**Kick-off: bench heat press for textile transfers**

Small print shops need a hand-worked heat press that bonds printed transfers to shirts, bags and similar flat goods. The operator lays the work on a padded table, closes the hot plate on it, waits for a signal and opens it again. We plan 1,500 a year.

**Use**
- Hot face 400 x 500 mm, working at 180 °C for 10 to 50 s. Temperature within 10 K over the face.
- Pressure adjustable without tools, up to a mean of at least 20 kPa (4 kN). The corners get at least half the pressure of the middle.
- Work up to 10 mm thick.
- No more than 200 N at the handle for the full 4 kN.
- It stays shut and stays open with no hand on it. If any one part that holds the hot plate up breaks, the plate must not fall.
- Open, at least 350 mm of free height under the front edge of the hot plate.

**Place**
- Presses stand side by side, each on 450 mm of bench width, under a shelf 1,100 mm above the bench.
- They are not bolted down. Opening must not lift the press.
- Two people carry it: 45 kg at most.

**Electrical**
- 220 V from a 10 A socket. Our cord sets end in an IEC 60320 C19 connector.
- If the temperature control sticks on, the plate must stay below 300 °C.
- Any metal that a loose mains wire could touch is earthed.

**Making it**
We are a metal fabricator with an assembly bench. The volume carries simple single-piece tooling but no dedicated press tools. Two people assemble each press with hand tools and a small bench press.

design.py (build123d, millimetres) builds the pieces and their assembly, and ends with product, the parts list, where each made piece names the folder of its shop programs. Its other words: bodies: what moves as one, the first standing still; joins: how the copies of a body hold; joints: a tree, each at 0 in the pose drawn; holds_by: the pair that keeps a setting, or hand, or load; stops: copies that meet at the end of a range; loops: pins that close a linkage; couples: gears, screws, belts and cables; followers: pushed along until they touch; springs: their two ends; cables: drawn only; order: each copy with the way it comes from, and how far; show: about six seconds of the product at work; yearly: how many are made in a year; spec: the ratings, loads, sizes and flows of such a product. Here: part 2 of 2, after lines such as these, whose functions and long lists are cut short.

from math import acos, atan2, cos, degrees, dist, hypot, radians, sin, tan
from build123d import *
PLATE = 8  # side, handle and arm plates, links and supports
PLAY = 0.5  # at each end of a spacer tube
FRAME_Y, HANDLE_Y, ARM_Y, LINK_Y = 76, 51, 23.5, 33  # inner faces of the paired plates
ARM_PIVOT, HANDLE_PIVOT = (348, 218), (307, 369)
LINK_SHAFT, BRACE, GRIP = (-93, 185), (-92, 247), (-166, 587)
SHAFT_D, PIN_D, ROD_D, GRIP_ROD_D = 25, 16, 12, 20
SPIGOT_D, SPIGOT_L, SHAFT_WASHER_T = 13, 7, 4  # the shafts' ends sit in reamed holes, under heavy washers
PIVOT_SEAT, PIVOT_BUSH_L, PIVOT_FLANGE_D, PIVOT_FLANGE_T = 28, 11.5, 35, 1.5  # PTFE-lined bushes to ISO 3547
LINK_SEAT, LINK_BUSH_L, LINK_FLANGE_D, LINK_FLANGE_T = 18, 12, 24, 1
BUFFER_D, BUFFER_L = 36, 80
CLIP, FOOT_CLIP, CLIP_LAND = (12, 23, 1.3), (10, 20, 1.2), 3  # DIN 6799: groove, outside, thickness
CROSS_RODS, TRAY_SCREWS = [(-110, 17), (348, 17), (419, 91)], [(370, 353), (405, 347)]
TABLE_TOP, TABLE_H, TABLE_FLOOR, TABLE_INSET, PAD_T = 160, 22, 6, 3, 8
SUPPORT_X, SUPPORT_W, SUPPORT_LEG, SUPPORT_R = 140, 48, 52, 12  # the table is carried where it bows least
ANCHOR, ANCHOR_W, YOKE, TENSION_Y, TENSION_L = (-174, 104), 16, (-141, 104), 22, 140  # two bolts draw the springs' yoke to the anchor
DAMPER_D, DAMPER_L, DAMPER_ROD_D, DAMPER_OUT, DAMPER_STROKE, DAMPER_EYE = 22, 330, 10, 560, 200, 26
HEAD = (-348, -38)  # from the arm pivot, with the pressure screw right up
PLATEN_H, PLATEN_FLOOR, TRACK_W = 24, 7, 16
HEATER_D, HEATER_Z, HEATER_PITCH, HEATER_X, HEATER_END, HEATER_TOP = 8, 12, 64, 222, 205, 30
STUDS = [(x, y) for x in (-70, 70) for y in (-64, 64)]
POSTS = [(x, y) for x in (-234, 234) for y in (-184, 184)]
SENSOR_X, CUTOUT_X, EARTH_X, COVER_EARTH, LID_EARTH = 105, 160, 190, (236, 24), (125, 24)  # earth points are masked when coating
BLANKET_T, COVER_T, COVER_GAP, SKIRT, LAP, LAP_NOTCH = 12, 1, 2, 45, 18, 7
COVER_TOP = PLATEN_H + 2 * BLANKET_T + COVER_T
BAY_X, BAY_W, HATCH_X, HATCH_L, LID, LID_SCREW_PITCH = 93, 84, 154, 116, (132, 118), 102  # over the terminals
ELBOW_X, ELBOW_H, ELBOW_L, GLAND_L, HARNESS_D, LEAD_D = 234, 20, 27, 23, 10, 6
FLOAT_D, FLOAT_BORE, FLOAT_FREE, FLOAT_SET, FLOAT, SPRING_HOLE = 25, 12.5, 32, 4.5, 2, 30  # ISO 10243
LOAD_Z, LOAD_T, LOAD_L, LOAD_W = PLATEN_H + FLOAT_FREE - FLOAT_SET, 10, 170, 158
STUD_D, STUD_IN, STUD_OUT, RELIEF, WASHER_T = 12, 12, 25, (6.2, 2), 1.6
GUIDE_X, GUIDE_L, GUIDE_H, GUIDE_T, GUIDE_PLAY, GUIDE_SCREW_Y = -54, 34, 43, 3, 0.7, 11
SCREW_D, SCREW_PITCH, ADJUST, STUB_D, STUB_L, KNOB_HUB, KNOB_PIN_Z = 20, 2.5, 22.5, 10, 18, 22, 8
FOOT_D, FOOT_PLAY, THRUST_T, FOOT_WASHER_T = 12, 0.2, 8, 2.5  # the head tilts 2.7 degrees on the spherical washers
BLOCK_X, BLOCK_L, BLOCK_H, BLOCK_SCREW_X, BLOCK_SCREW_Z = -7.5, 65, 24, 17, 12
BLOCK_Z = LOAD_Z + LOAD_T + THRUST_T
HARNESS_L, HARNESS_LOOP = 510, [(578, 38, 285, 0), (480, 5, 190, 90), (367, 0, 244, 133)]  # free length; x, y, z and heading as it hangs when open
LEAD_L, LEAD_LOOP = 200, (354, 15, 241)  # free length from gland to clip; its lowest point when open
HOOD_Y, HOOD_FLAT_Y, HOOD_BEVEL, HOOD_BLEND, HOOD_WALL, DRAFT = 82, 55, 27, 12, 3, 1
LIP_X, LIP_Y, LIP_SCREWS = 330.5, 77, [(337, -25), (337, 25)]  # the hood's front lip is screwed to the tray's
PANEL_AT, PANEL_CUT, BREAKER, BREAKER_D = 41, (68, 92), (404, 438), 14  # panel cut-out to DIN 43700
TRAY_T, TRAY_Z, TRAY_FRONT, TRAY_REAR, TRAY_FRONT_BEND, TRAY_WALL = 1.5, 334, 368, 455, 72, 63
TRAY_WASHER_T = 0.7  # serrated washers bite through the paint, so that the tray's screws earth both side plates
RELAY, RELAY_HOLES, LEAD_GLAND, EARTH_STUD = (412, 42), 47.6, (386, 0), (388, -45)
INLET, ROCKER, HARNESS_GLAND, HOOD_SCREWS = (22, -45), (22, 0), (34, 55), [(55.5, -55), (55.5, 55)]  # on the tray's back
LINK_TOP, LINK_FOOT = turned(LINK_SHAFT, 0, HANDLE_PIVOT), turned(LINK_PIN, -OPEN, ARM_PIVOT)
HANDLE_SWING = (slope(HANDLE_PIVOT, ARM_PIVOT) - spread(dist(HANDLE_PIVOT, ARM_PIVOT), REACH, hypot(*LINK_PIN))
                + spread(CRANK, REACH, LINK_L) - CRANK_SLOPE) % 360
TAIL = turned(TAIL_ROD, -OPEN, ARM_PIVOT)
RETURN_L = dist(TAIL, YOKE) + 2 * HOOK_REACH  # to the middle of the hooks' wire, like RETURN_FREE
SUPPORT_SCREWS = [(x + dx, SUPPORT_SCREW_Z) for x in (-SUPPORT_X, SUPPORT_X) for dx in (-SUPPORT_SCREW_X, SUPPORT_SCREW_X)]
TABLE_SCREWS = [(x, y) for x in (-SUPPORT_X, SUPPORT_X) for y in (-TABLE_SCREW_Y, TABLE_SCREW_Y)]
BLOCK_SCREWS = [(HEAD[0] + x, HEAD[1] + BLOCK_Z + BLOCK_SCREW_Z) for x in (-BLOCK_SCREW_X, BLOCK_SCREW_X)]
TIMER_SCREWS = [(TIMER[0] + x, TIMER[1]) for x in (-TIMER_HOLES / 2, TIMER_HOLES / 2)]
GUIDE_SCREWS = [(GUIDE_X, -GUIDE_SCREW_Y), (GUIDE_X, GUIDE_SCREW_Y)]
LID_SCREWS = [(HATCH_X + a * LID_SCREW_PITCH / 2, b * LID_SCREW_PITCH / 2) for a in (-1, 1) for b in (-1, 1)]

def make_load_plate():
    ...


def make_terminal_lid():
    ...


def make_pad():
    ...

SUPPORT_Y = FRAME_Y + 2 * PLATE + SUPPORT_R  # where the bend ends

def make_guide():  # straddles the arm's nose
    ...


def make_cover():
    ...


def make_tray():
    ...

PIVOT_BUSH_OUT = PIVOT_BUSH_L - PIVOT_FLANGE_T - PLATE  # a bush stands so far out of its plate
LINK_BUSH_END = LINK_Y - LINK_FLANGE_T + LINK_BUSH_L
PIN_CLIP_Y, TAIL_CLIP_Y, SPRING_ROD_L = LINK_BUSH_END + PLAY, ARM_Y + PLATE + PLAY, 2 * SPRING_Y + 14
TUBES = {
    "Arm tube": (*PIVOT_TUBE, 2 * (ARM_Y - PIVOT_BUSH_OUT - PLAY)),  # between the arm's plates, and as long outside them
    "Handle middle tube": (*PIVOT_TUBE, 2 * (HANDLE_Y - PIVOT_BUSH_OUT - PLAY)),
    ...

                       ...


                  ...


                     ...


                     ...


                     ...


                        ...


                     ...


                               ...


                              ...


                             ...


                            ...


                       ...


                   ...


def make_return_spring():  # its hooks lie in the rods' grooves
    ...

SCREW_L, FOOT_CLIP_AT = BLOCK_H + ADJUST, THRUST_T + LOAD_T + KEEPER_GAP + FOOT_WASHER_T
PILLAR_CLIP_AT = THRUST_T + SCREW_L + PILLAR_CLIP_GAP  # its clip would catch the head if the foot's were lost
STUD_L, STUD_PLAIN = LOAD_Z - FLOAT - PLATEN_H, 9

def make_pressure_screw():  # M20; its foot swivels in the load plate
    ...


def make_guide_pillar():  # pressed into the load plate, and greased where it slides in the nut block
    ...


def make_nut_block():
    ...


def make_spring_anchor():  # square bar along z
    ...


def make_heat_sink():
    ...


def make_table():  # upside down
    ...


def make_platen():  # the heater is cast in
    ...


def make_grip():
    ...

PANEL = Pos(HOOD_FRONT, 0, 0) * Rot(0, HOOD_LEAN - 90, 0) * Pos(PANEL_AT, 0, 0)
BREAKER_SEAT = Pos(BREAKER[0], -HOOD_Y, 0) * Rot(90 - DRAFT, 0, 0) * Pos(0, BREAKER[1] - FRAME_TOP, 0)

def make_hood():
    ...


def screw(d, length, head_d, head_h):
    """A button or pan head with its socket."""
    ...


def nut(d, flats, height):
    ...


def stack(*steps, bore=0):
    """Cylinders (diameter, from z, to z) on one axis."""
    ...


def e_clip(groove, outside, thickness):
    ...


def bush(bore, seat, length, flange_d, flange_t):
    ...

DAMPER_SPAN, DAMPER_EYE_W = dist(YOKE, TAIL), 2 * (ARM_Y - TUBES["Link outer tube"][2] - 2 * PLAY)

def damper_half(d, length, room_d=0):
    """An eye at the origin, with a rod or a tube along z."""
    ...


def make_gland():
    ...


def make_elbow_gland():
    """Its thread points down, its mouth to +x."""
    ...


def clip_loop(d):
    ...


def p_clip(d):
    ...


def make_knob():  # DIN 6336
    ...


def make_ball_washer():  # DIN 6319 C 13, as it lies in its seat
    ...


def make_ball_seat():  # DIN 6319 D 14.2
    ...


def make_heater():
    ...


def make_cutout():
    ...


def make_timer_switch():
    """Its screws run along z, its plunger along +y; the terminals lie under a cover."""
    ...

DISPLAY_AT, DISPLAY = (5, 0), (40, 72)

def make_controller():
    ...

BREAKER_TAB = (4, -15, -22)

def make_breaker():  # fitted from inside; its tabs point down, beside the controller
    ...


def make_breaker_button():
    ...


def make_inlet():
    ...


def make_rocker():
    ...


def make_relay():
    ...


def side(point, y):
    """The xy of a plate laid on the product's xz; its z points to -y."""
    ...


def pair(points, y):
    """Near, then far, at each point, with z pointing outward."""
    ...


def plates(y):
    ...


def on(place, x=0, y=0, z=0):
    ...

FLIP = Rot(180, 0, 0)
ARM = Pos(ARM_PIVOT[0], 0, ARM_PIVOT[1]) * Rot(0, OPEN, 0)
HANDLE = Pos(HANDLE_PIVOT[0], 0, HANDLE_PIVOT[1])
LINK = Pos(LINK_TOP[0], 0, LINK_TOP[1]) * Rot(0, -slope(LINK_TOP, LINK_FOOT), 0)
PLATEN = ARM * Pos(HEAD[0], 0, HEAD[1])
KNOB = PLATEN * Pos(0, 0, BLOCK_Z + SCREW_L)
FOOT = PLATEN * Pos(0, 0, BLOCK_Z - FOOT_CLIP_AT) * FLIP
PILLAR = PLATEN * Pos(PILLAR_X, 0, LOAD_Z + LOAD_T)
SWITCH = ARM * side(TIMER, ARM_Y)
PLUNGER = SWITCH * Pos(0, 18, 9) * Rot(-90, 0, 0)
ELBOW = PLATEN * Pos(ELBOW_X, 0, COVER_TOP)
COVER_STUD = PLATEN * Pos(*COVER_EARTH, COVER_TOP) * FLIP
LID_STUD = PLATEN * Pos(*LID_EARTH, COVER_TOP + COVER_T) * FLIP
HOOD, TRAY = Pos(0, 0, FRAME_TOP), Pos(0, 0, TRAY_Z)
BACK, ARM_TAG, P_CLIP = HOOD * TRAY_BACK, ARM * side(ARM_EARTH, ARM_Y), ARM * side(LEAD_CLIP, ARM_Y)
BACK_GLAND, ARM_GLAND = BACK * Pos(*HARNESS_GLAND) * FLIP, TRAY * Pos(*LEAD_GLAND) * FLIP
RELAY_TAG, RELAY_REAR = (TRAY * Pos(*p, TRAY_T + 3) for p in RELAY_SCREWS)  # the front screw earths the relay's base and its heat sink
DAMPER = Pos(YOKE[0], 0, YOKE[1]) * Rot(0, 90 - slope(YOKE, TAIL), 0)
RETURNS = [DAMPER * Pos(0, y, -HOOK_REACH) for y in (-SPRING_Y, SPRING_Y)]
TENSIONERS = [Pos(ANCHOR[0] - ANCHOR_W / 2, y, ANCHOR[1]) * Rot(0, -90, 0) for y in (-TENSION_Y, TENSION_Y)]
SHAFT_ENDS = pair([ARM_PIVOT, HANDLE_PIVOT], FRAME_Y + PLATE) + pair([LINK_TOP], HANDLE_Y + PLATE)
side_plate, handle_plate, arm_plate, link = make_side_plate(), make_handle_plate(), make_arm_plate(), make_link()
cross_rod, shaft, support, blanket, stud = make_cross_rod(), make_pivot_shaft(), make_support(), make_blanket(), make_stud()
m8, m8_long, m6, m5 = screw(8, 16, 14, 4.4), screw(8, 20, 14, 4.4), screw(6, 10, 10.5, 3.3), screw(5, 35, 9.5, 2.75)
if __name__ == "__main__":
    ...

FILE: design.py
    m4, m4_mid, m4_long = screw(4, 8, 7.6, 2.2), screw(4, 12, 7.6, 2.2), screw(4, 25, 7.6, 2.2)
    m4_clinch, arm_tube = stack((5.4, -0.9, 0), (7.9, 0, 2), bore=4), make_arm_tube()
    pivot_bush = bush(SHAFT_D, PIVOT_SEAT, PIVOT_BUSH_L, PIVOT_FLANGE_D, PIVOT_FLANGE_T)

    link_bush = bush(PIN_D, LINK_SEAT, LINK_BUSH_L, LINK_FLANGE_D, LINK_FLANGE_T)
    assembly = Compound(children=[
        *[p * side_plate for p in plates(FRAME_Y)],  # Side plate
        *[side(p, 0) * cross_rod for p in CROSS_RODS],  # Cross rod
        side(ANCHOR, 0) * make_spring_anchor(),  # Spring anchor-1
        *[side(p, 0) * shaft for p in (ARM_PIVOT, HANDLE_PIVOT)],  # Pivot shaft
        *[p * stack((21, 0, SHAFT_WASHER_T), bore=8.4) for p in SHAFT_ENDS],  # Shaft washer
        *[p * Pos(0, 0, SHAFT_WASHER_T) * m8_long for p in SHAFT_ENDS],  # Shaft screw
        *[p * m8 for p in pair([*CROSS_RODS, ANCHOR], FRAME_Y + PLATE)],  # Frame screw
        *[Rot(0, 0, a) * Pos(x, SUPPORT_Y, TABLE_TOP - TABLE_H) * FLIP * support for x in (-SUPPORT_X, SUPPORT_X) for a in (180, 0)],  # Support
        *[p * m8 for p in pair(SUPPORT_SCREWS, FRAME_Y + 2 * PLATE)],  # Support screw
        Pos(0, 0, TABLE_TOP) * FLIP * make_table(),  # Table-1
        *[Pos(x, y, TABLE_TOP - TABLE_H - PLATE) * FLIP * m8_long for x, y in TABLE_SCREWS],  # Table screw
        Pos(0, 0, TABLE_TOP) * make_pad(),  # Pad-1
        *[p * arm_tube for p in pair([ARM_PIVOT], ARM_Y + PLATE + PIVOT_FLANGE_T + PLAY)],  # Arm tube
        side(ARM_PIVOT, ARM_Y - PIVOT_BUSH_OUT - PLAY) * arm_tube,  # Arm tube-3
        side(HANDLE_PIVOT, HANDLE_Y - PIVOT_BUSH_OUT - PLAY) * make_handle_middle_tube(),  # Handle middle tube-1
        side(HANDLE_PIVOT, BUFFER_L / 2) * make_buffer(),  # Buffer-1
        *[p * make_handle_outer_tube() for p in pair([HANDLE_PIVOT], HANDLE_Y + PLATE + PIVOT_FLANGE_T + PLAY)],  # Handle outer tube
        *[p * pivot_bush for p in pair([ARM_PIVOT], ARM_Y + PLATE) + pair([HANDLE_PIVOT], HANDLE_Y + PLATE)],  # Pivot bush
        *[ARM * p * arm_plate for p in plates(ARM_Y)],  # Arm plate
        PLATEN * Pos(0, 0, BLOCK_Z) * make_nut_block(),  # Nut block-1
        *[ARM * p * m8 for p in pair(BLOCK_SCREWS, ARM_Y + PLATE)],  # Block screw
        side(LINK_FOOT, 0) * make_link_pin(),  # Link pin-1
        side(TAIL, 0) * make_tail_rod(),  # Tail rod-1
        *[p * e_clip(*CLIP) for p in [*pair([LINK_FOOT], PIN_CLIP_Y), *pair([TAIL], TAIL_CLIP_Y), PILLAR * Pos(0, 0, PILLAR_CLIP_AT)]],  # Clip
        *[p * make_return_spring() for p in RETURNS],  # Return spring
        side(YOKE, 0) * make_spring_yoke(),  # Spring yoke-1
        *[p * (nut(8, 13, 5.3) + stack((8, -TENSION_L, 5.3))) for p in TENSIONERS],  # Tension bolt
        *[p * Pos(0, 0, -ANCHOR_W) * FLIP * nut(8, 13, 6.8) for p in TENSIONERS],  # Tension nut
        DAMPER * damper_half(DAMPER_D, DAMPER_L, DAMPER_ROD_D + 0.2),  # Damper-1
        DAMPER * Pos(0, 0, DAMPER_SPAN) * FLIP * damper_half(DAMPER_ROD_D, DAMPER_STROKE + 60),  # Damper rod-1
        SWITCH * make_timer_switch(),  # Timer switch-1
        PLUNGER * stack((7, -3, 11.5)),  # Timer plunger-1
        *[ARM * side(p, ARM_Y - 17.5) * m4_long for p in TIMER_SCREWS],  # Switch screw
        *[HANDLE * p * handle_plate for p in plates(HANDLE_Y)],  # Handle plate
        side(LINK_TOP, 0) * make_link_shaft(),  # Link shaft-1
        HANDLE * side(BRACE, 0) * make_brace(),  # Brace-1
        HANDLE * side(GRIP, 0) * make_grip_rod(),  # Grip rod-1
        HANDLE * side(GRIP, 0) * Rot(0, 0, 35) * make_grip(),  # Grip-1
        *[HANDLE * p * m8 for p in pair([BRACE], HANDLE_Y + PLATE)],  # Handle screw
        *[HANDLE * p * m8 for p in pair([GRIP], HANDLE_Y + PLATE)],  # Grip screw
        side(LINK_TOP, LINK_Y - LINK_FLANGE_T - PLAY) * make_link_middle_tube(),  # Link middle tube-1
        *[p * make_link_outer_tube() for p in pair([LINK_TOP], LINK_BUSH_END + PLAY) + pair([TAIL], DAMPER_EYE_W / 2 + PLAY)],  # Link outer tube
        *[LINK * p * link for p in plates(LINK_Y)],  # Link
        *[p * FLIP * link_bush for p in pair([LINK_TOP, LINK_FOOT], LINK_Y)],  # Link bush
        PLATEN * Pos(0, 0, BLOCK_Z) * make_pressure_screw(),  # Pressure screw-1
        KNOB * make_knob(),  # Knob-1
        KNOB * Pos(0, 0, KNOB_PIN_Z) * Rot(0, 90, 0) * Pos(0, 0, -KNOB_HUB / 2) * stack((4, 0, KNOB_HUB), bore=2.4),  # Knob pin-1
        PLATEN * Pos(0, 0, LOAD_Z + LOAD_T) * make_ball_washer(),  # Ball washer-1
        PLATEN * Pos(0, 0, LOAD_Z + LOAD_T) * make_ball_seat(),  # Ball seat-1
        FOOT * Pos(0, 0, -FOOT_WASHER_T) * stack((24, 0, FOOT_WASHER_T), bore=13),  # Keeper washer-1
        FOOT * e_clip(*FOOT_CLIP),  # Keeper clip-1
        PILLAR * make_guide_pillar(),  # Guide pillar-1
        PLATEN * Pos(0, 0, LOAD_Z) * make_load_plate(),  # Load plate-1
        PLATEN * Pos(GUIDE_X, 0, LOAD_Z + LOAD_T) * make_guide(),  # Guide-1
        *[PLATEN * Pos(*p, LOAD_Z + LOAD_T + GUIDE_T) * m6 for p in GUIDE_SCREWS],  # Guide screw
        PLATEN * make_platen(),  # Platen-1
        PLATEN * make_heater(),  # Heater-1
        *[PLATEN * Pos(*p, PLATEN_H) * stud for p in STUDS],  # Stud
        *[PLATEN * Pos(*p, PLATEN_H) * stack((FLOAT_D, 0, LOAD_Z - PLATEN_H), bore=FLOAT_BORE) for p in STUDS],  # Float spring
        *[PLATEN * Pos(*p, LOAD_Z + LOAD_T) * stack((16, 0, WASHER_T), bore=8.4) for p in STUDS],  # Stud washer
        *[PLATEN * Pos(*p, LOAD_Z + LOAD_T + WASHER_T) * (nut(8, 13, 6) + stack((11.5, 6, 8), bore=8)) for p in STUDS],  # Levelling nut
        PLATEN * Pos(SENSOR_X, 0, PLATEN_H) * stack((6, -9, 0), (11, 0, 5), (4, 5, 12)),  # Thermocouple-1
        PLATEN * Pos(CUTOUT_X, 0, PLATEN_H) * make_cutout(),  # Thermal cut-out-1
        PLATEN * Pos(EARTH_X, 0, PLATEN_H) * stack((9, 0, 0.8), bore=4.3),  # Earth tag-1
        PLATEN * Pos(EARTH_X, 0, PLATEN_H + 0.8) * m4,  # Earth screw-1
        *[PLATEN * Pos(0, 0, PLATEN_H + k * BLANKET_T) * blanket for k in (0, 1)],  # Blanket
        *[PLATEN * Pos(*p, PLATEN_H) * make_cover_post() for p in POSTS],  # Cover post
        PLATEN * Pos(0, 0, COVER_TOP) * FLIP * make_cover(),  # Cover-1
        *[PLATEN * Pos(*p, COVER_TOP) * m5 for p in POSTS],  # Cover screw
        PLATEN * Pos(HATCH_X, 0, COVER_TOP) * make_terminal_lid(),  # Terminal lid-1
        *[PLATEN * Pos(*p, COVER_TOP - COVER_T) * FLIP * m4_clinch for p in LID_SCREWS],  # Lid nut
        *[PLATEN * Pos(*p, COVER_TOP + COVER_T) * screw(4, 6, 7.6, 2.2) for p in LID_SCREWS],  # Lid screw
        ELBOW * make_elbow_gland(),  # Elbow gland-1
        *[p * make_gland() for p in (BACK_GLAND, ARM_GLAND)],  # Gland
        *[p * Pos(0, 0, -t - 3) * nut(16, 19, 3) for p, t in ((ELBOW, COVER_T), (BACK_GLAND, TRAY_T), (ARM_GLAND, TRAY_T))],  # Gland nut
        TRAY * make_tray(),  # Tray-1
        *[p * FLIP * stack((8.7, -0.9, 0), (11, 0, 4), bore=6) for p in pair(TRAY_SCREWS, FRAME_Y - TRAY_T)],  # Tray nut

        *[p * stack((11, 0, TRAY_WASHER_T), bore=6.4) for p in pair(TRAY_SCREWS, FRAME_Y + PLATE)],  # Tray washer
        *[p * screw(6, 16, 10.5, 3.3) for p in pair(TRAY_SCREWS, FRAME_Y + PLATE + TRAY_WASHER_T)],  # Tray screw
        TRAY * Pos(*EARTH_STUD) * stack((4, 0, 12)),  # Earth stud-1
        TRAY * Pos(*EARTH_STUD, TRAY_T) * stack((9, 0, 0.8), bore=4.3),  # Earth tag-2
        TRAY * Pos(*EARTH_STUD, TRAY_T + 0.8) * nut(4, 7, 3.2),  # Earth nut-1
        ARM_TAG * stack((9, 0, 0.8), bore=4.3),  # Earth tag-3
        ARM_TAG * Pos(0, 0, 0.8) * m4,  # Earth screw-2
        COVER_STUD * stack((4, 0, 12)),  # Earth stud-2
        COVER_STUD * Pos(0, 0, COVER_T) * stack((9, 0, 0.8), bore=4.3),  # Earth tag-4
        COVER_STUD * Pos(0, 0, COVER_T + 0.8) * nut(4, 7, 3.2),  # Earth nut-2
        LID_STUD * stack((4, 0, 12)),  # Earth stud-3
        LID_STUD * Pos(0, 0, COVER_T) * stack((9, 0, 0.8), bore=4.3),  # Earth tag-5
        LID_STUD * Pos(0, 0, COVER_T + 0.8) * nut(4, 7, 3.2),  # Earth nut-3
        P_CLIP * p_clip(LEAD_D),  # Cable clip-1
        P_CLIP * Pos(0, 0, 1) * m4,  # Clip screw-1
        TRAY * Pos(*RELAY, TRAY_T) * make_relay(),  # Relay-1
        TRAY * Pos(*RELAY) * make_heat_sink(),  # Heat sink-1
        RELAY_TAG * stack((9, 0, 0.8), bore=4.3),  # Earth tag-6
        *[p * m4_mid for p in (RELAY_TAG * Pos(0, 0, 0.8), RELAY_REAR)],  # Relay screw
        BACK * Pos(*INLET) * FLIP * make_inlet(),  # Mains inlet-1
        BACK * Pos(*ROCKER) * FLIP * make_rocker(),  # Mains switch-1
        *[BACK * Pos(*p, TRAY_T) * m4_clinch for p in HOOD_SCREWS],  # Hood nut
        *[HOOD * Pos(*p, -TRAY_T) * FLIP * m4_clinch for p in LIP_SCREWS],  # Hood nut
        HOOD * make_hood(),  # Hood-1
        *[BACK * Pos(*p, -HOOD_WALL) * FLIP * m4 for p in HOOD_SCREWS],  # Hood screw
        *[HOOD * Pos(*p, HOOD_WALL) * m4 for p in LIP_SCREWS],  # Hood screw
        HOOD * PANEL * make_controller(),  # Controller-1
        HOOD * PANEL * Pos(*DISPLAY_AT, 1.5) * Box(*DISPLAY, 1),  # Display-1
        HOOD * BREAKER_SEAT * make_breaker(),  # Breaker-1
        HOOD * BREAKER_SEAT * make_breaker_button(),  # Breaker button-1
        HOOD * BREAKER_SEAT * stack((18, 0, 7), bore=BREAKER_D),  # Breaker nut-1
    ])

# ---- Product


def copies(name, *numbers):
    return [f"{name}-{n}" for n in numbers]


def upto(name, count):
    return copies(name, *range(1, count + 1))


def made(name, material, finish, **more):
    return {name: {"folder": name.lower().replace(" ", "_"), "material": material, "finish": finish, **more}}


def thread(d, pitch, z0, z1, male=True, at=(0, 0)):
    return [{"male": male, "d": d, "pitch": pitch, "from": [*at, z0], "to": [*at, z1]}]


def put(names, way, travel):
    return {"put": [names] if isinstance(names, str) else names, "from": list(way), "travel": travel}


def group(name, first, *steps):
    return {"group": name, "steps": [{"put": [first]}, *steps]}


def xz(point):
    return [point[0], 0, point[1]]


def way(place, x=0, y=0, z=1):
    return list((place * Pos(x, y, z)).position - place.position)


def wire(colour, *through, d=2.4):
    return {"name": "copper wire, silicone insulated, 180 C", "d": d, "finish": f"{colour} rubber", "through": list(through)}


def hot_wire(colour, *through, d=2.4, name="nickel wire 1.5 mm2, mica and glass-fibre insulated, 450 C"):
    return {"name": name, "d": d, "finish": f"{colour} glass fibre", "through": list(through)}


def flex_wire(colour, *through, d=2.4, name="flexing wire 1.5 mm2, fine nickel-plated copper strands, PTFE insulated, 260 C"):
    return {"name": name, "d": d, "finish": f"{colour} plastic", "through": list(through)}


def leave(body, place, x, y, z, heading=(0, 0, 1)):
    """A point of a cable and its heading, in a place's coordinates."""
    return [body, on(place, x, y, z), way(place, *heading)]


def reach(body, place, x, y, z, heading=(0, 0, -1)):
    """Like leave, but coming down onto the place."""
    return leave(body, place, x, y, z, heading)


def harness(x, y):
    """From the housing through its gland, round the loop, where nothing holds it, and through the elbow into the head."""
    return [leave("frame", BACK_GLAND, x, y, -9), leave("frame", BACK_GLAND, x, y, GLAND_L),
            *[leave("frame", Pos(*at) * Rot(0, heading, 0) * FLIP, x, y, 0) for *at, heading in HARNESS_LOOP],
            reach("head", ELBOW, ELBOW_L, -y, ELBOW_H - x, (-1, 0, 0)), reach("head", ELBOW, x, -y, -8)]


def arm_lead(x, y):
    """Through its gland, round the loop, where nothing holds it, and through the clip on the arm."""
    u, v = clip_loop(LEAD_D)
    return [leave("frame", ARM_GLAND, x, y, -9), leave("frame", ARM_GLAND, x, y, GLAND_L),
            leave("frame", Pos(*LEAD_LOOP) * Rot(0, 90, 0) * FLIP, x, y, 0),
            *[leave("arm", P_CLIP, along, u + x, v + y, (-1, 0, 0)) for along in (8, -8)]]


BLACK, YELLOW_ZINC = "#17181b paint", "#b9a968 zinc steel"
S355, S235, DC01, FREE, ALLOY = "structural steel S355", "mild steel S235", "steel DC01", "free-cutting steel 11SMnPb30", "alloy steel 42CrMo4"
NEAR, FAR, UP, DOWN = (0, -1, 0), (0, 1, 0), (0, 0, 1), (0, 0, -1)
HEAD_UP, HEAD_DOWN = way(PLATEN), way(PLATEN, z=-1)
TOUCH = ARM_PIVOT[1] + HEAD[1] - TABLE_TOP - PAD_T  # the screw's travel at which the shut platen meets the pad
CLAMP, HAND = 4900, 330  # N on the pad and at the grip, with the screw about 3 past TOUCH; 200 N at the grip press with 3.4 kN
PRESSING = (TOUCH + 0.5) / SCREW_PITCH * 360
TERMINALS, INLET_AT, ROCKER_AT = HOOD * PANEL * Pos(10, 0, -48) * FLIP, BACK * Pos(*INLET, 28), BACK * Pos(*ROCKER, 17)
BREAKER_AT, RELAY_AT, EARTH_AT = HOOD * BREAKER_SEAT * Pos(0, *BREAKER_TAB[1:]) * Rot(90, 0, 0), TRAY * Pos(*RELAY, TRAY_T + 25), TRAY * Pos(*EARTH_STUD, TRAY_T + 0.8)
CONTROLLER = "heat press controller 220 V, 0-399 C, 0-999 s, type K input, relay drive and buzzer"
LIMIT_SWITCH, RESET_BREAKER = "plunger limit switch 250 V 15 A", "push-to-reset circuit breaker 250 V 12 A, 90 degree tabs"
DAMPER_UNIT = f"friction damper 200 N each way, stroke {DAMPER_STROKE}, {DAMPER_OUT} extended, eyes {PIN_D}"

product = {
    "name": "Clamshell heat press 400 x 500",
    "yearly": 1500,
    "pieces": {
        **made("Side plate", S355, BLACK), **made("Handle plate", S355, BLACK), **made("Arm plate", S355, BLACK),
        **made("Link", S355, BLACK), **made("Load plate", S355, BLACK), **made("Support", S235, BLACK),
        **made("Guide", S235, BLACK), **made("Cover", "aluminium 5052-H32", BLACK), **made("Tray", DC01, BLACK), **made("Terminal lid", DC01, BLACK),
        **made("Cross rod", FREE, YELLOW_ZINC), **made("Spring anchor", FREE, YELLOW_ZINC), **made("Brace", FREE, YELLOW_ZINC),
        **made("Grip rod", FREE, YELLOW_ZINC), **made("Tail rod", FREE, YELLOW_ZINC), **made("Spring yoke", FREE, YELLOW_ZINC),
        **made("Guide pillar", FREE, YELLOW_ZINC),
        **made("Stud", FREE, YELLOW_ZINC, threads=thread(8, 1.25, -RELIEF[1], -STUD_IN) + thread(8, 1.25, STUD_L + STUD_PLAIN, STUD_L + STUD_OUT)),
        **made("Pivot shaft", ALLOY, "steel"), **made("Link shaft", ALLOY, "steel"), **made("Link pin", ALLOY, "steel"),
        **made("Pressure screw", "steel C45", YELLOW_ZINC, threads=thread(SCREW_D, SCREW_PITCH, 0, SCREW_L)),
        **made("Nut block", S235, YELLOW_ZINC, threads=thread(SCREW_D, SCREW_PITCH, 0, BLOCK_H, False)),
        **{name: piece for tube_name in TUBES for name, piece in made(tube_name, S235, "blackened steel" if "Handle" in tube_name else YELLOW_ZINC).items()},
        **made("Return spring", "spring steel", "blackened steel"),
        **made("Table", "aluminium A356", "aluminium"),
        # The platen's finish is a PTFE coat
        **made("Platen", "aluminium A356", "#4a4a50 paint", threads=[t for p in STUDS for t in thread(8, 1.25, PLATEN_H, PLATEN_H - 14, False, p)]),
        **made("Heat sink", "aluminium 6063-T6", "aluminium"),
        **made("Pad", "silicone", "#7a2822 rubber", grade="silicone sponge, 0.5 g/cm3, 25% squeeze at 90 kPa, 250 C"),
        **made("Blanket", "felt", "white felt", grade="E-glass needle felt, 550 C"),
        **made("Grip", "rubber EPDM", "black rubber"), **made("Buffer", "rubber EPDM", "black rubber"), **made("Hood", "ABS V0", "#17181b plastic"),
        # The M8 screws are set with thread lock.
        **{name: {"bought": "ISO7380 M8x16", "finish": "zinc steel"} for name in ("Frame screw", "Support screw", "Block screw", "Handle screw")},
        "Shaft screw": {"bought": "ISO7380 M8x20", "finish": "zinc steel"},
        "Shaft washer": {"bought": "heavy washer DIN 7349, 8.4 x 21 x 4", "material": "steel C45", "finish": "blackened steel"},
        "Pivot bush": {"bought": "PTFE-lined flanged bush ISO 3547, 25 x 28 x 11.5", "material": DC01, "finish": "steel"},
        "Link bush": {"bought": "PTFE-lined flanged bush ISO 3547, 16 x 18 x 12", "material": DC01, "finish": "steel"},
        "Float spring": {"bought": "die spring ISO 10243 heavy, 25 x 32, 297 N/mm, chrome-silicon for 250 C", "material": "spring steel", "finish": "red paint", "grams": 45},
        "Damper": {"bought": DAMPER_UNIT, "material": S235, "finish": BLACK, "grams": 260},
        "Damper rod": {"bought": DAMPER_UNIT, "material": S235, "finish": "chrome", "grams": 190},
        "Tension bolt": {"bought": f"ISO4017 M8x{TENSION_L}", "finish": "zinc steel"}, "Tension nut": {"bought": "ISO4032 M8"},
        "Grip screw": {"bought": "ISO7380 M8x16", "finish": "blackened steel"},
        "Table screw": {"bought": "ISO7380 M8x20"}, "Tray screw": {"bought": "ISO7380 M6x16", "finish": "zinc steel"},
        "Tray washer": {"bought": "serrated lock washer DIN 6798 A 6.4", "material": "spring steel", "finish": "zinc steel"},
        "Lid screw": {"bought": "ISO7380 M4x6"}, "Guide screw": {"bought": "ISO7380 M6x10"},
        "Cover screw": {"bought": "ISO7380 M5x35"}, "Switch screw": {"bought": "ISO7380 M4x25"},
        "Relay screw": {"bought": "ISO7380 M4x12"}, **{name: {"bought": "ISO7380 M4x8"} for name in ("Earth screw", "Hood screw", "Clip screw")},
        "Cable clip": {"bought": "P-clip cable clamp 6 mm", "material": "PA6", "finish": "black plastic"},
        "Levelling nut": {"bought": "all-metal lock nut ISO 7042 M8", "material": "bolt steel 23MnB4", "finish": "zinc steel", "threads": thread(8, 1.25, 0, 8, False)},
        "Ball washer": {"bought": "spherical washer DIN 6319 C 13", "material": "case-hardening steel 16MnCr5", "finish": "blackened steel"},
        "Ball seat": {"bought": "conical seat DIN 6319 D 14.2", "material": "case-hardening steel 16MnCr5", "finish": "blackened steel"},
        "Stud washer": {"bought": "ISO7089 M8"}, "Keeper washer": {"bought": "ISO7089 M12"},
        "Clip": {"bought": "DIN6799 12"}, "Keeper clip": {"bought": "DIN6799 10"},
        "Tray nut": {"bought": "CLINCH M6"}, "Hood nut": {"bought": "CLINCH M4"}, "Lid nut": {"bought": "CLINCH M4"},
        "Knob pin": {"bought": "spring pin ISO 8752 4x22", "material": "spring steel", "finish": "blackened steel"},
        "Earth stud": {"bought": "STUD M4x12"}, "Earth nut": {"bought": "ISO4032 M4"},
        "Gland": {"bought": "brass cable gland M16x1.5 with silicone insert", "material": "brass C360", "finish": "nickel", "grams": 25, "threads": thread(16, 1.5, 0, -8)},
        "Elbow gland": {"bought": "brass 90 degree cable gland M16x1.5 with FKM insert", "material": "brass C360", "finish": "nickel", "grams": 50, "threads": thread(16, 1.5, 0, -8)},
        "Earth tag": {"bought": "toothed earth ring terminal M4", "material": "brass C260", "finish": "brass"},
        "Gland nut": {"bought": "gland locknut M16x1.5", "material": "brass C360", "finish": "nickel", "threads": thread(16, 1.5, 0, 3, False)},
        "Knob": {"bought": "star knob DIN 6336, 50 mm, steel bush with 10 mm bore and 4 mm cross hole", "material": "bakelite", "finish": "black plastic", "grams": 50},
        "Heater": {"bought": "tubular heating element 220 V 1800 W, 8 mm steel sheath", "material": "stainless steel 304", "finish": "stainless steel", "grams": 600},
        "Thermocouple": {"bought": "type K thermocouple, M6 screw-in", "material": "stainless steel 304", "finish": "stainless steel", "threads": thread(6, 1, 0, -9)},
        "Thermal cut-out": {"bought": "ceramic bimetal thermal cut-out 260 C 250 V 16 A, M4 stud", "material": "ceramic", "finish": "white plastic", "grams": 8, "threads": thread(4, 0.7, 0, -6)},
        "Timer switch": {"bought": LIMIT_SWITCH, "material": "bakelite", "finish": "black plastic", "grams": 25},
        "Timer plunger": {"bought": LIMIT_SWITCH, "material": "stainless steel 304", "finish": "stainless steel", "grams": 3},
        "Controller": {"bought": CONTROLLER, "material": "ABS V0", "finish": "#202124 plastic", "grams": 220},
        "Display": {"bought": CONTROLLER, "material": "glass", "finish": "#555a58 plastic", "grams": 10},
        "Breaker": {"bought": RESET_BREAKER, "material": "PA6 V0", "finish": "black plastic", "grams": 15, "threads": thread(BREAKER_D, 1, 7, -HOOD_WALL)},
        "Breaker nut": {"bought": "round panel nut M14x1", "material": "PA6 V0", "finish": "black plastic", "threads": thread(BREAKER_D, 1, 0, 7, False)},
        "Breaker button": {"bought": RESET_BREAKER, "material": "PA6 V0", "finish": "red plastic", "grams": 1},
        "Relay": {"bought": "solid-state relay 250 V 25 A, 3-32 V input", "material": "PBT-GF30 V0", "finish": "black plastic", "grams": 110},
        "Mains inlet": {"bought": "mains inlet IEC 60320 C20 250 V 16 A, snap-in", "material": "PA6 V0", "finish": "black plastic", "grams": 18},
        "Mains switch": {"bought": "rocker switch 250 V 16 A, snap-in", "material": "PA6 V0", "finish": "black plastic", "grams": 6}},
    "bodies": {
        "frame": upto("Side plate", 2),
        "arm": [*upto("Arm plate", 2), *upto("Pivot bush", 2), "Nut block-1", *upto("Block screw", 4), "Link pin-1", "Tail rod-1", *upto("Clip", 4),
                "Timer switch-1", *upto("Switch screw", 2), "Earth tag-3", "Earth screw-2", "Cable clip-1", "Clip screw-1",
                *copies("Link outer tube", 3, 4)],
        "handle": [*upto("Handle plate", 2), *copies("Pivot bush", 3, 4), "Link shaft-1", "Brace-1", "Grip rod-1", "Grip-1", *upto("Handle screw", 2),
                   *copies("Shaft washer", 5, 6), *copies("Shaft screw", 5, 6), *upto("Grip screw", 2), "Link middle tube-1", *upto("Link outer tube", 2)],
        "links": [*upto("Link", 2), *upto("Link bush", 4)],
        "screw": ["Pressure screw-1", "Knob-1", "Knob pin-1", "Ball washer-1", "Ball seat-1", "Keeper washer-1", "Keeper clip-1"],
        "carrier": ["Load plate-1", "Guide-1", *upto("Guide screw", 2), "Guide pillar-1", "Clip-5"],
        "head": ["Platen-1", "Heater-1", *upto("Stud", 4), *upto("Float spring", 4), *upto("Stud washer", 4), *upto("Levelling nut", 4), "Thermocouple-1", "Thermal cut-out-1",
                 "Earth tag-1", "Earth screw-1", *upto("Blanket", 2), *upto("Cover post", 4), "Cover-1", *upto("Cover screw", 4), "Elbow gland-1", "Gland nut-1",
                 "Earth stud-2", "Earth tag-4", "Earth nut-2", "Terminal lid-1", *upto("Lid nut", 4), *upto("Lid screw", 4), "Earth stud-3", "Earth tag-5", "Earth nut-3"],
        "damper": ["Damper-1"], "damper rod": ["Damper rod-1"],
        "plunger": ["Timer plunger-1"]},
    "joins": [
        *[[f"Pivot bush-{n}", plate, "press"] for n, plate in enumerate(upto("Arm plate", 2) + upto("Handle plate", 2), 1)],
        *[[f"Link bush-{n}", f"Link-{2 - n % 2}", "press"] for n in (1, 2, 3, 4)],
        *[[name, "Tray-1", "press"] for name in (*upto("Tray nut", 4), *upto("Hood nut", 4), "Earth stud-1")],
        *[[name, "Cover-1", "press"] for name in (*upto("Lid nut", 4), "Earth stud-2")],
        ["Earth stud-3", "Terminal lid-1", "press"],
        ["Pad-1", "Table-1", "glue"],  # silicone adhesive
        ["Grip-1", "Grip rod-1", "press"], ["Buffer-1", "Handle middle tube-1", "press"],
        ["Knob pin-1", "Pressure screw-1", "press"], ["Guide pillar-1", "Load plate-1", "press"],
        ["Platen-1", "Heater-1", "overmould"],  # cast in
        ["Controller-1", "Hood-1", "snap"], ["Mains inlet-1", "Tray-1", "snap"], ["Mains switch-1", "Tray-1", "snap"]],
    "joints": [
        {"name": "handle", "type": "hinge", "on": "frame", "moves": "handle", "at": xz(HANDLE_PIVOT), "axis": NEAR, "range": [0, HANDLE_SWING]},
        {"name": "links", "type": "hinge", "on": "handle", "moves": "links", "at": xz(LINK_TOP), "axis": NEAR},
        {"name": "arm", "type": "hinge", "on": "links", "moves": "arm", "at": xz(LINK_FOOT), "axis": NEAR},
        # The springs balance the head, and the damper's friction keeps it wherever the hand lets go.
        {"name": "damper swing", "type": "hinge", "on": "frame", "moves": "damper", "at": xz(YOKE), "axis": NEAR},
        {"name": "damper", "type": "slide", "on": "damper", "moves": "damper rod", "at": on(DAMPER, z=DAMPER_L), "axis": way(DAMPER),
         "range": [DAMPER_OUT - DAMPER_STROKE - DAMPER_SPAN, DAMPER_OUT - DAMPER_SPAN], "holds_by": ["Damper-1", "Damper rod-1"]},
        # Shut, the travel past TOUCH goes into the pad and the give of the frame.
        {"name": "gap", "type": "slide", "on": "arm", "moves": "carrier", "at": on(PLATEN, z=LOAD_Z), "axis": HEAD_DOWN, "range": [0, ADJUST]},
        # The thread is greased, and locks itself. The carrier also tilts 2.7 degrees each way on this joint
        {"name": "pressure", "type": "hinge", "on": "carrier", "moves": "screw", "at": on(KNOB), "axis": HEAD_DOWN, "range": [0, ADJUST / SCREW_PITCH * 360]},
        {"name": "float", "type": "slide", "on": "carrier", "moves": "head", "at": on(PLATEN, z=LOAD_Z), "axis": HEAD_UP, "range": [0, FLOAT]},
        {"name": "timer", "type": "slide", "on": "arm", "moves": "plunger", "at": on(PLUNGER), "axis": way(PLUNGER), "range": [-5.5, 0]}],
    "stops": [
        {"joint": "handle", "at": 0, "between": ["Arm plate-1", "Buffer-1"]},
        {"joint": "handle", "at": HANDLE_SWING, "between": ["Brace-1", "Link-1"]},
        {"joint": "pressure", "at": 0, "between": ["Ball washer-1", "Nut block-1"]},
        {"joint": "pressure", "at": ADJUST / SCREW_PITCH * 360, "between": ["Knob-1", "Nut block-1"]},
        {"joint": "float", "at": 0, "between": ["Stud washer-1", "Load plate-1"]},
        {"joint": "float", "at": FLOAT, "between": ["Stud-1", "Load plate-1"]}],
    "loops": [{"between": ["arm", "frame"], "at": xz(ARM_PIVOT), "axis": NEAR}, {"between": ["damper rod", "arm"], "at": xz(TAIL), "axis": NEAR}],
    "couples": [{"follows": "gap", "drive": "pressure", "ratio": SCREW_PITCH / 360, "between": ["Nut block-1", "Pressure screw-1"]}],
    "followers": [{"joint": "timer", "between": ["Timer plunger-1", "Link middle tube-1"], "toward": 1}],
    "springs": [
        *[{"copy": f"Return spring-{n}", "from": ["frame", on(p)], "to": ["arm", on(p, z=RETURN_L)]} for n, p in enumerate(RETURNS, 1)],
        *[{"copy": f"Float spring-{n}", "from": ["head", on(PLATEN, *p, PLATEN_H)], "to": ["carrier", on(PLATEN, *p, LOAD_Z)]} for n, p in enumerate(STUDS, 1)]],
    "cables": [
        # Live: inlet, breaker, switch, relay, cut-out, heater. Neutral: heater, inlet.
        wire("brown", leave("frame", INLET_AT, 3, 7, 0), reach("frame", BREAKER_AT, 4, 0, 0)),
        wire("brown", leave("frame", BREAKER_AT, -4, 0, 0), reach("frame", ROCKER_AT, 3.5, 0, 0)),
        wire("brown", leave("frame", ROCKER_AT, -3.5, 0, 0), reach("frame", RELAY_AT, 22, -14, 0)),
        flex_wire("brown", leave("frame", RELAY_AT, 22, 14, 0), *harness(2.8, 0), reach("head", PLATEN, CUTOUT_X, -15, PLATEN_H + 10, (-1, 0, 0))),
        hot_wire("brown", leave("head", PLATEN, CUTOUT_X, 15, PLATEN_H + 10, (1, 1, 0)), reach("head", PLATEN, HEATER_END, HEATER_PITCH / 2, HEATER_TOP + 5, (1, 0, 0))),
        flex_wire("blue", leave("frame", INLET_AT, 3, -7, 0), *harness(0.9, 2.7), reach("head", PLATEN, HEATER_END, -HEATER_PITCH / 2, HEATER_TOP + 5, (-1, -1, 0))),
        # Earth: inlet, tray, heat sink, arm, platen, cover, lid. The lid's lead has slack, so that it stays on when the lid is taken off.
        wire("green", leave("frame", INLET_AT, -5, 0, 0), reach("frame", EARTH_AT, 4, 0, 0)),

        wire("green", leave("frame", EARTH_AT, -3, 3, 0, (-1, 1, 1)), leave("frame", ARM_GLAND, -16, 0, -14, (0, -1, 0)), reach("frame", RELAY_TAG, -4, 0, 0.8, (2, 0, -1))),
        wire("green", leave("frame", EARTH_AT, -4, 0, 0), *arm_lead(0, -1.2), reach("arm", ARM_TAG, 4, 0, 0.8, (-1, 0, -1))),
        flex_wire("green", leave("frame", EARTH_AT, 0, 4, 0), *harness(-2.3, 1.7), reach("head", PLATEN, EARTH_X + 4, 0, PLATEN_H + 0.8, (-1, 0, -1))),
        hot_wire("green", leave("head", PLATEN, EARTH_X, 4, PLATEN_H + 0.8, (0, 1, 1)), leave("head", COVER_STUD, -4, 0, COVER_T + 0.8, (1, 0, -1))),
        flex_wire("green", leave("head", COVER_STUD, -3, 3, COVER_T + 0.8, (-2, 0, 1)), leave("head", PLATEN, CUTOUT_X + 10, -BAY_W / 3, COVER_TOP - 4, (-1, 0, 0)),
                  leave("head", LID_STUD, 0, 4, COVER_T + 0.8, (0, -2, -1))),
        # Controller: supply, relay drive, thermocouple pair, timer switch
        wire("brown", leave("frame", ROCKER_AT, -3.5, 0, 0), reach("frame", TERMINALS, 0, 35, 0), d=1.8),
        wire("blue", leave("frame", INLET_AT, 3, -7, 0), reach("frame", TERMINALS, 0, 25, 0), d=1.8),
        wire("red", leave("frame", TERMINALS, 0, -25, 0), reach("frame", RELAY_AT, -22, -14, 0), d=1.5),
        wire("black", leave("frame", TERMINALS, 0, -35, 0), reach("frame", RELAY_AT, -22, 14, 0), d=1.5),
        *[flex_wire(colour, leave("frame", TERMINALS, 0, y, 0), *harness(-2.3 + y / 10, -1.7), leave("head", PLATEN, CUTOUT_X, y / 5 - 2, PLATEN_H + 16, (-1, 0, 0)),
               reach("head", PLATEN, SENSOR_X + 2, y / 5 - 2, PLATEN_H + 11, (-1, 0, 0)), d=1.2, name="type K wire, stranded, PTFE insulated, 260 C")
          for colour, y in (("white", 5), ("yellow", 15))],
        *[wire("black", leave("frame", TERMINALS, 0, y, 0), *arm_lead(x / 10, 1), leave("arm", SWITCH, 26, -12.5, 9 + x / 12, (-1, 0, 0)),
               reach("arm", SWITCH, x, -10.5, 9 + x / 12, (-1, 0.3, 0)), d=1.2) for x, y in ((-10, -5), (10, -15))],
        # Sleeves, gripped by the glands, and the arm's also by its clip
        flex_wire("black", *harness(0, 0)[1:-1], d=HARNESS_D, name=f"silicone-coated glass sleeve, 260 C, {HARNESS_L} free between the glands"),
        hot_wire("black", *arm_lead(0, 0)[1:], d=LEAD_D, name=f"glass-braid sleeve, {LEAD_L} free between gland and clip")],
    "order": [
        {"put": ["Side plate-2"]},
        put([*upto("Cross rod", 3), "Spring anchor-1", *upto("Pivot shaft", 2)], NEAR, 30), put(copies("Shaft washer", 2, 4), FAR, 10),
        put([*copies("Frame screw", 2, 4, 6, 8), *copies("Shaft screw", 2, 4)], FAR, 30),
        put(["Arm tube-2", "Handle outer tube-2"], NEAR, 180),
        group("far handle", "Handle plate-2", put("Pivot bush-4", FAR, 20), put(["Link shaft-1", "Brace-1", "Grip rod-1"], NEAR, 20), put("Shaft washer-6", FAR, 10),
              put(["Shaft screw-6", "Handle screw-2", "Grip screw-2"], FAR, 30), put(["Grip-1", "Link outer tube-2"], NEAR, 120)),
        put("@far handle", NEAR, 180),
        group("far link", "Link-2", put(copies("Link bush", 2, 4), NEAR, 20)),
        group("buffer", "Handle middle tube-1", put("Buffer-1", NEAR, 100)),
        put("@far link", NEAR, 120), put("Link middle tube-1", NEAR, 150), put("@buffer", NEAR, 150),
        group("knob", "Pressure screw-1", put("Knob-1", HEAD_UP, 30), put("Knob pin-1", way(PLATEN, 1, 0, 0), 40)),
        group("far arm", "Arm plate-2", put("Pivot bush-2", FAR, 20), put("Nut block-1", NEAR, 20), put(copies("Block screw", 2, 4), FAR, 30),
              put(["Timer switch-1", "Timer plunger-1"], NEAR, 20), put(["Earth tag-3", "Cable clip-1"], NEAR, 20),
              put([*upto("Switch screw", 2), "Earth screw-2", "Clip screw-1"], NEAR, 40), put("@knob", HEAD_UP, 80)),
        put("@far arm", NEAR, 180), put(["Arm tube-3", "Tail rod-1"], NEAR, 130), put("Link outer tube-4", NEAR, 100),
        put(["Damper-1", "Damper rod-1"], NEAR, 100), put(["Spring yoke-1", "Link outer tube-3"], NEAR, 100),
        put(upto("Tension nut", 2), UP, 30), put(upto("Tension bolt", 2), (-1, 0, 0), TENSION_L + 5),
        group("near arm", "Arm plate-1", put("Pivot bush-1", NEAR, 20)),
        put("@near arm", NEAR, 80), put([*copies("Block screw", 1, 3), "Arm tube-1"], NEAR, 70),
        group("near link", "Link-1", put(copies("Link bush", 1, 3), FAR, 20)),
        put("@near link", NEAR, 50), put(["Link pin-1", "Link outer tube-1"], NEAR, 130), put(upto("Clip", 4), (-1, 0, 0), 21),
        group("near handle", "Handle plate-1", put("Pivot bush-3", NEAR, 20)),
        put("@near handle", NEAR, 50), put("Shaft washer-5", NEAR, 10), put(["Shaft screw-5", "Handle screw-1", "Grip screw-1", "Handle outer tube-1"], NEAR, 40),
        put("Side plate-1", NEAR, 30), put([*copies("Shaft washer", 1, 3), *copies("Support", 1, 3)], NEAR, 20), put(copies("Support", 2, 4), FAR, 20),
        put([*copies("Frame screw", 1, 3, 5, 7), *copies("Shaft screw", 1, 3), *copies("Support screw", 1, 3, 5, 7)], NEAR, 30),
        put(copies("Support screw", 2, 4, 6, 8), FAR, 30),
        # The springs are hooked on slack, with the yoke wound back, and then drawn tight by its bolts.
        put(upto("Return spring", 2), UP, 50), put("Table-1", UP, 30), put(upto("Table screw", 4), DOWN, 30),
        group("carrier", "Load plate-1", put(["Guide-1", "Guide pillar-1"], HEAD_UP, 20), put(upto("Guide screw", 2), HEAD_UP, 50)),
        put("Ball washer-1", HEAD_DOWN, 30), put("Ball seat-1", HEAD_DOWN, 30), put("@carrier", HEAD_DOWN, 70),
        put("Keeper washer-1", HEAD_DOWN, 20), put(["Keeper clip-1", "Clip-5"], way(PLATEN, -1, 0, 0), 25),
        group("cover", "Cover-1", put(["Earth stud-2", "Elbow gland-1"], HEAD_UP, 20), put(["Earth tag-4", "Gland nut-1", *upto("Lid nut", 4)], HEAD_DOWN, 20),
              put("Earth nut-2", HEAD_DOWN, 20)),
        group("lid", "Terminal lid-1", put("Earth stud-3", HEAD_UP, 20), put("Earth tag-5", HEAD_DOWN, 20), put("Earth nut-3", HEAD_DOWN, 20)),
        {"group": "head", "steps": [
            {"put": ["Heater-1"]}, put("Platen-1", HEAD_DOWN, 40), put([*upto("Stud", 4), "Thermocouple-1", "Thermal cut-out-1", "Earth tag-1", *upto("Cover post", 4)], HEAD_UP, 30),
            put("Earth screw-1", HEAD_UP, 20), put("Blanket-1", HEAD_UP, 80), put("Blanket-2", HEAD_UP, 80), put("@cover", HEAD_UP, 90),
            put([*upto("Cover screw", 4), *upto("Float spring", 4)], HEAD_UP, 80), put("@lid", HEAD_UP, 30), put(upto("Lid screw", 4), HEAD_UP, 20)]},
        put("@head", HEAD_DOWN, 90), *[{"put": upto(name, 4), "path": [way(PLATEN, z=16), way(PLATEN, -120, 0, 0)]} for name in ("Stud washer", "Levelling nut")],
        put("Pad-1", UP, 20),
        group("hood", "Hood-1", {"put": ["Breaker-1", "Breaker button-1"], "path": [way(BREAKER_SEAT, z=-20), [0, 0, -80]]},
              put("Breaker nut-1", way(BREAKER_SEAT), 20), put(["Controller-1", "Display-1"], way(PANEL), 60)),
        group("tray", "Tray-1", put(copies("Tray nut", 1, 3), FAR, 10), put(copies("Tray nut", 2, 4), NEAR, 10), put(upto("Hood nut", 2), way(BACK), 10),
              put("Gland-1", way(BACK, z=-1), 20), put("Gland nut-2", way(BACK), 20),
              put(["Earth stud-1", "Gland-2", "Heat sink-1", *copies("Hood nut", 3, 4)], DOWN, 20), put(["Earth tag-2", "Gland nut-3", "Relay-1"], UP, 70),
              put("Earth tag-6", UP, 70), put(["Earth nut-1", *upto("Relay screw", 2)], UP, 70), put(["Mains inlet-1", "Mains switch-1"], way(BACK, z=-1), 40)),
        put("@tray", (1, 0, 0), 130), *[put(copies(name, 1, 3), NEAR, 20) for name in ("Tray washer", "Tray screw")],
        *[put(copies(name, 2, 4), FAR, 20) for name in ("Tray washer", "Tray screw")],
        put("@hood", UP, 40), put(upto("Hood screw", 2), way(BACK, z=-1), 20), put(copies("Hood screw", 3, 4), UP, 20)],
    "show": [{"move": {"pressure": PRESSING}, "seconds": 1.5}, {"move": {"handle": HANDLE_SWING}, "seconds": 2},
             {"light": True, "seconds": 1}, {"move": {"handle": 0}, "seconds": 1.5}],
    "spec": {"volts": 220, "watts": 1800, "hot": {"Heater-1": 220}, "grams": 44600,
             "work": [{"drive": "pressure", "by": "hand", "out": "gap", "travel": ADJUST}],
             "loads": [{"on": "Table-1", "newtons": CLAMP, "way": DOWN, "at": [0, 0, TABLE_TOP]}, {"joint": "handle", "newtons": HAND}]}}
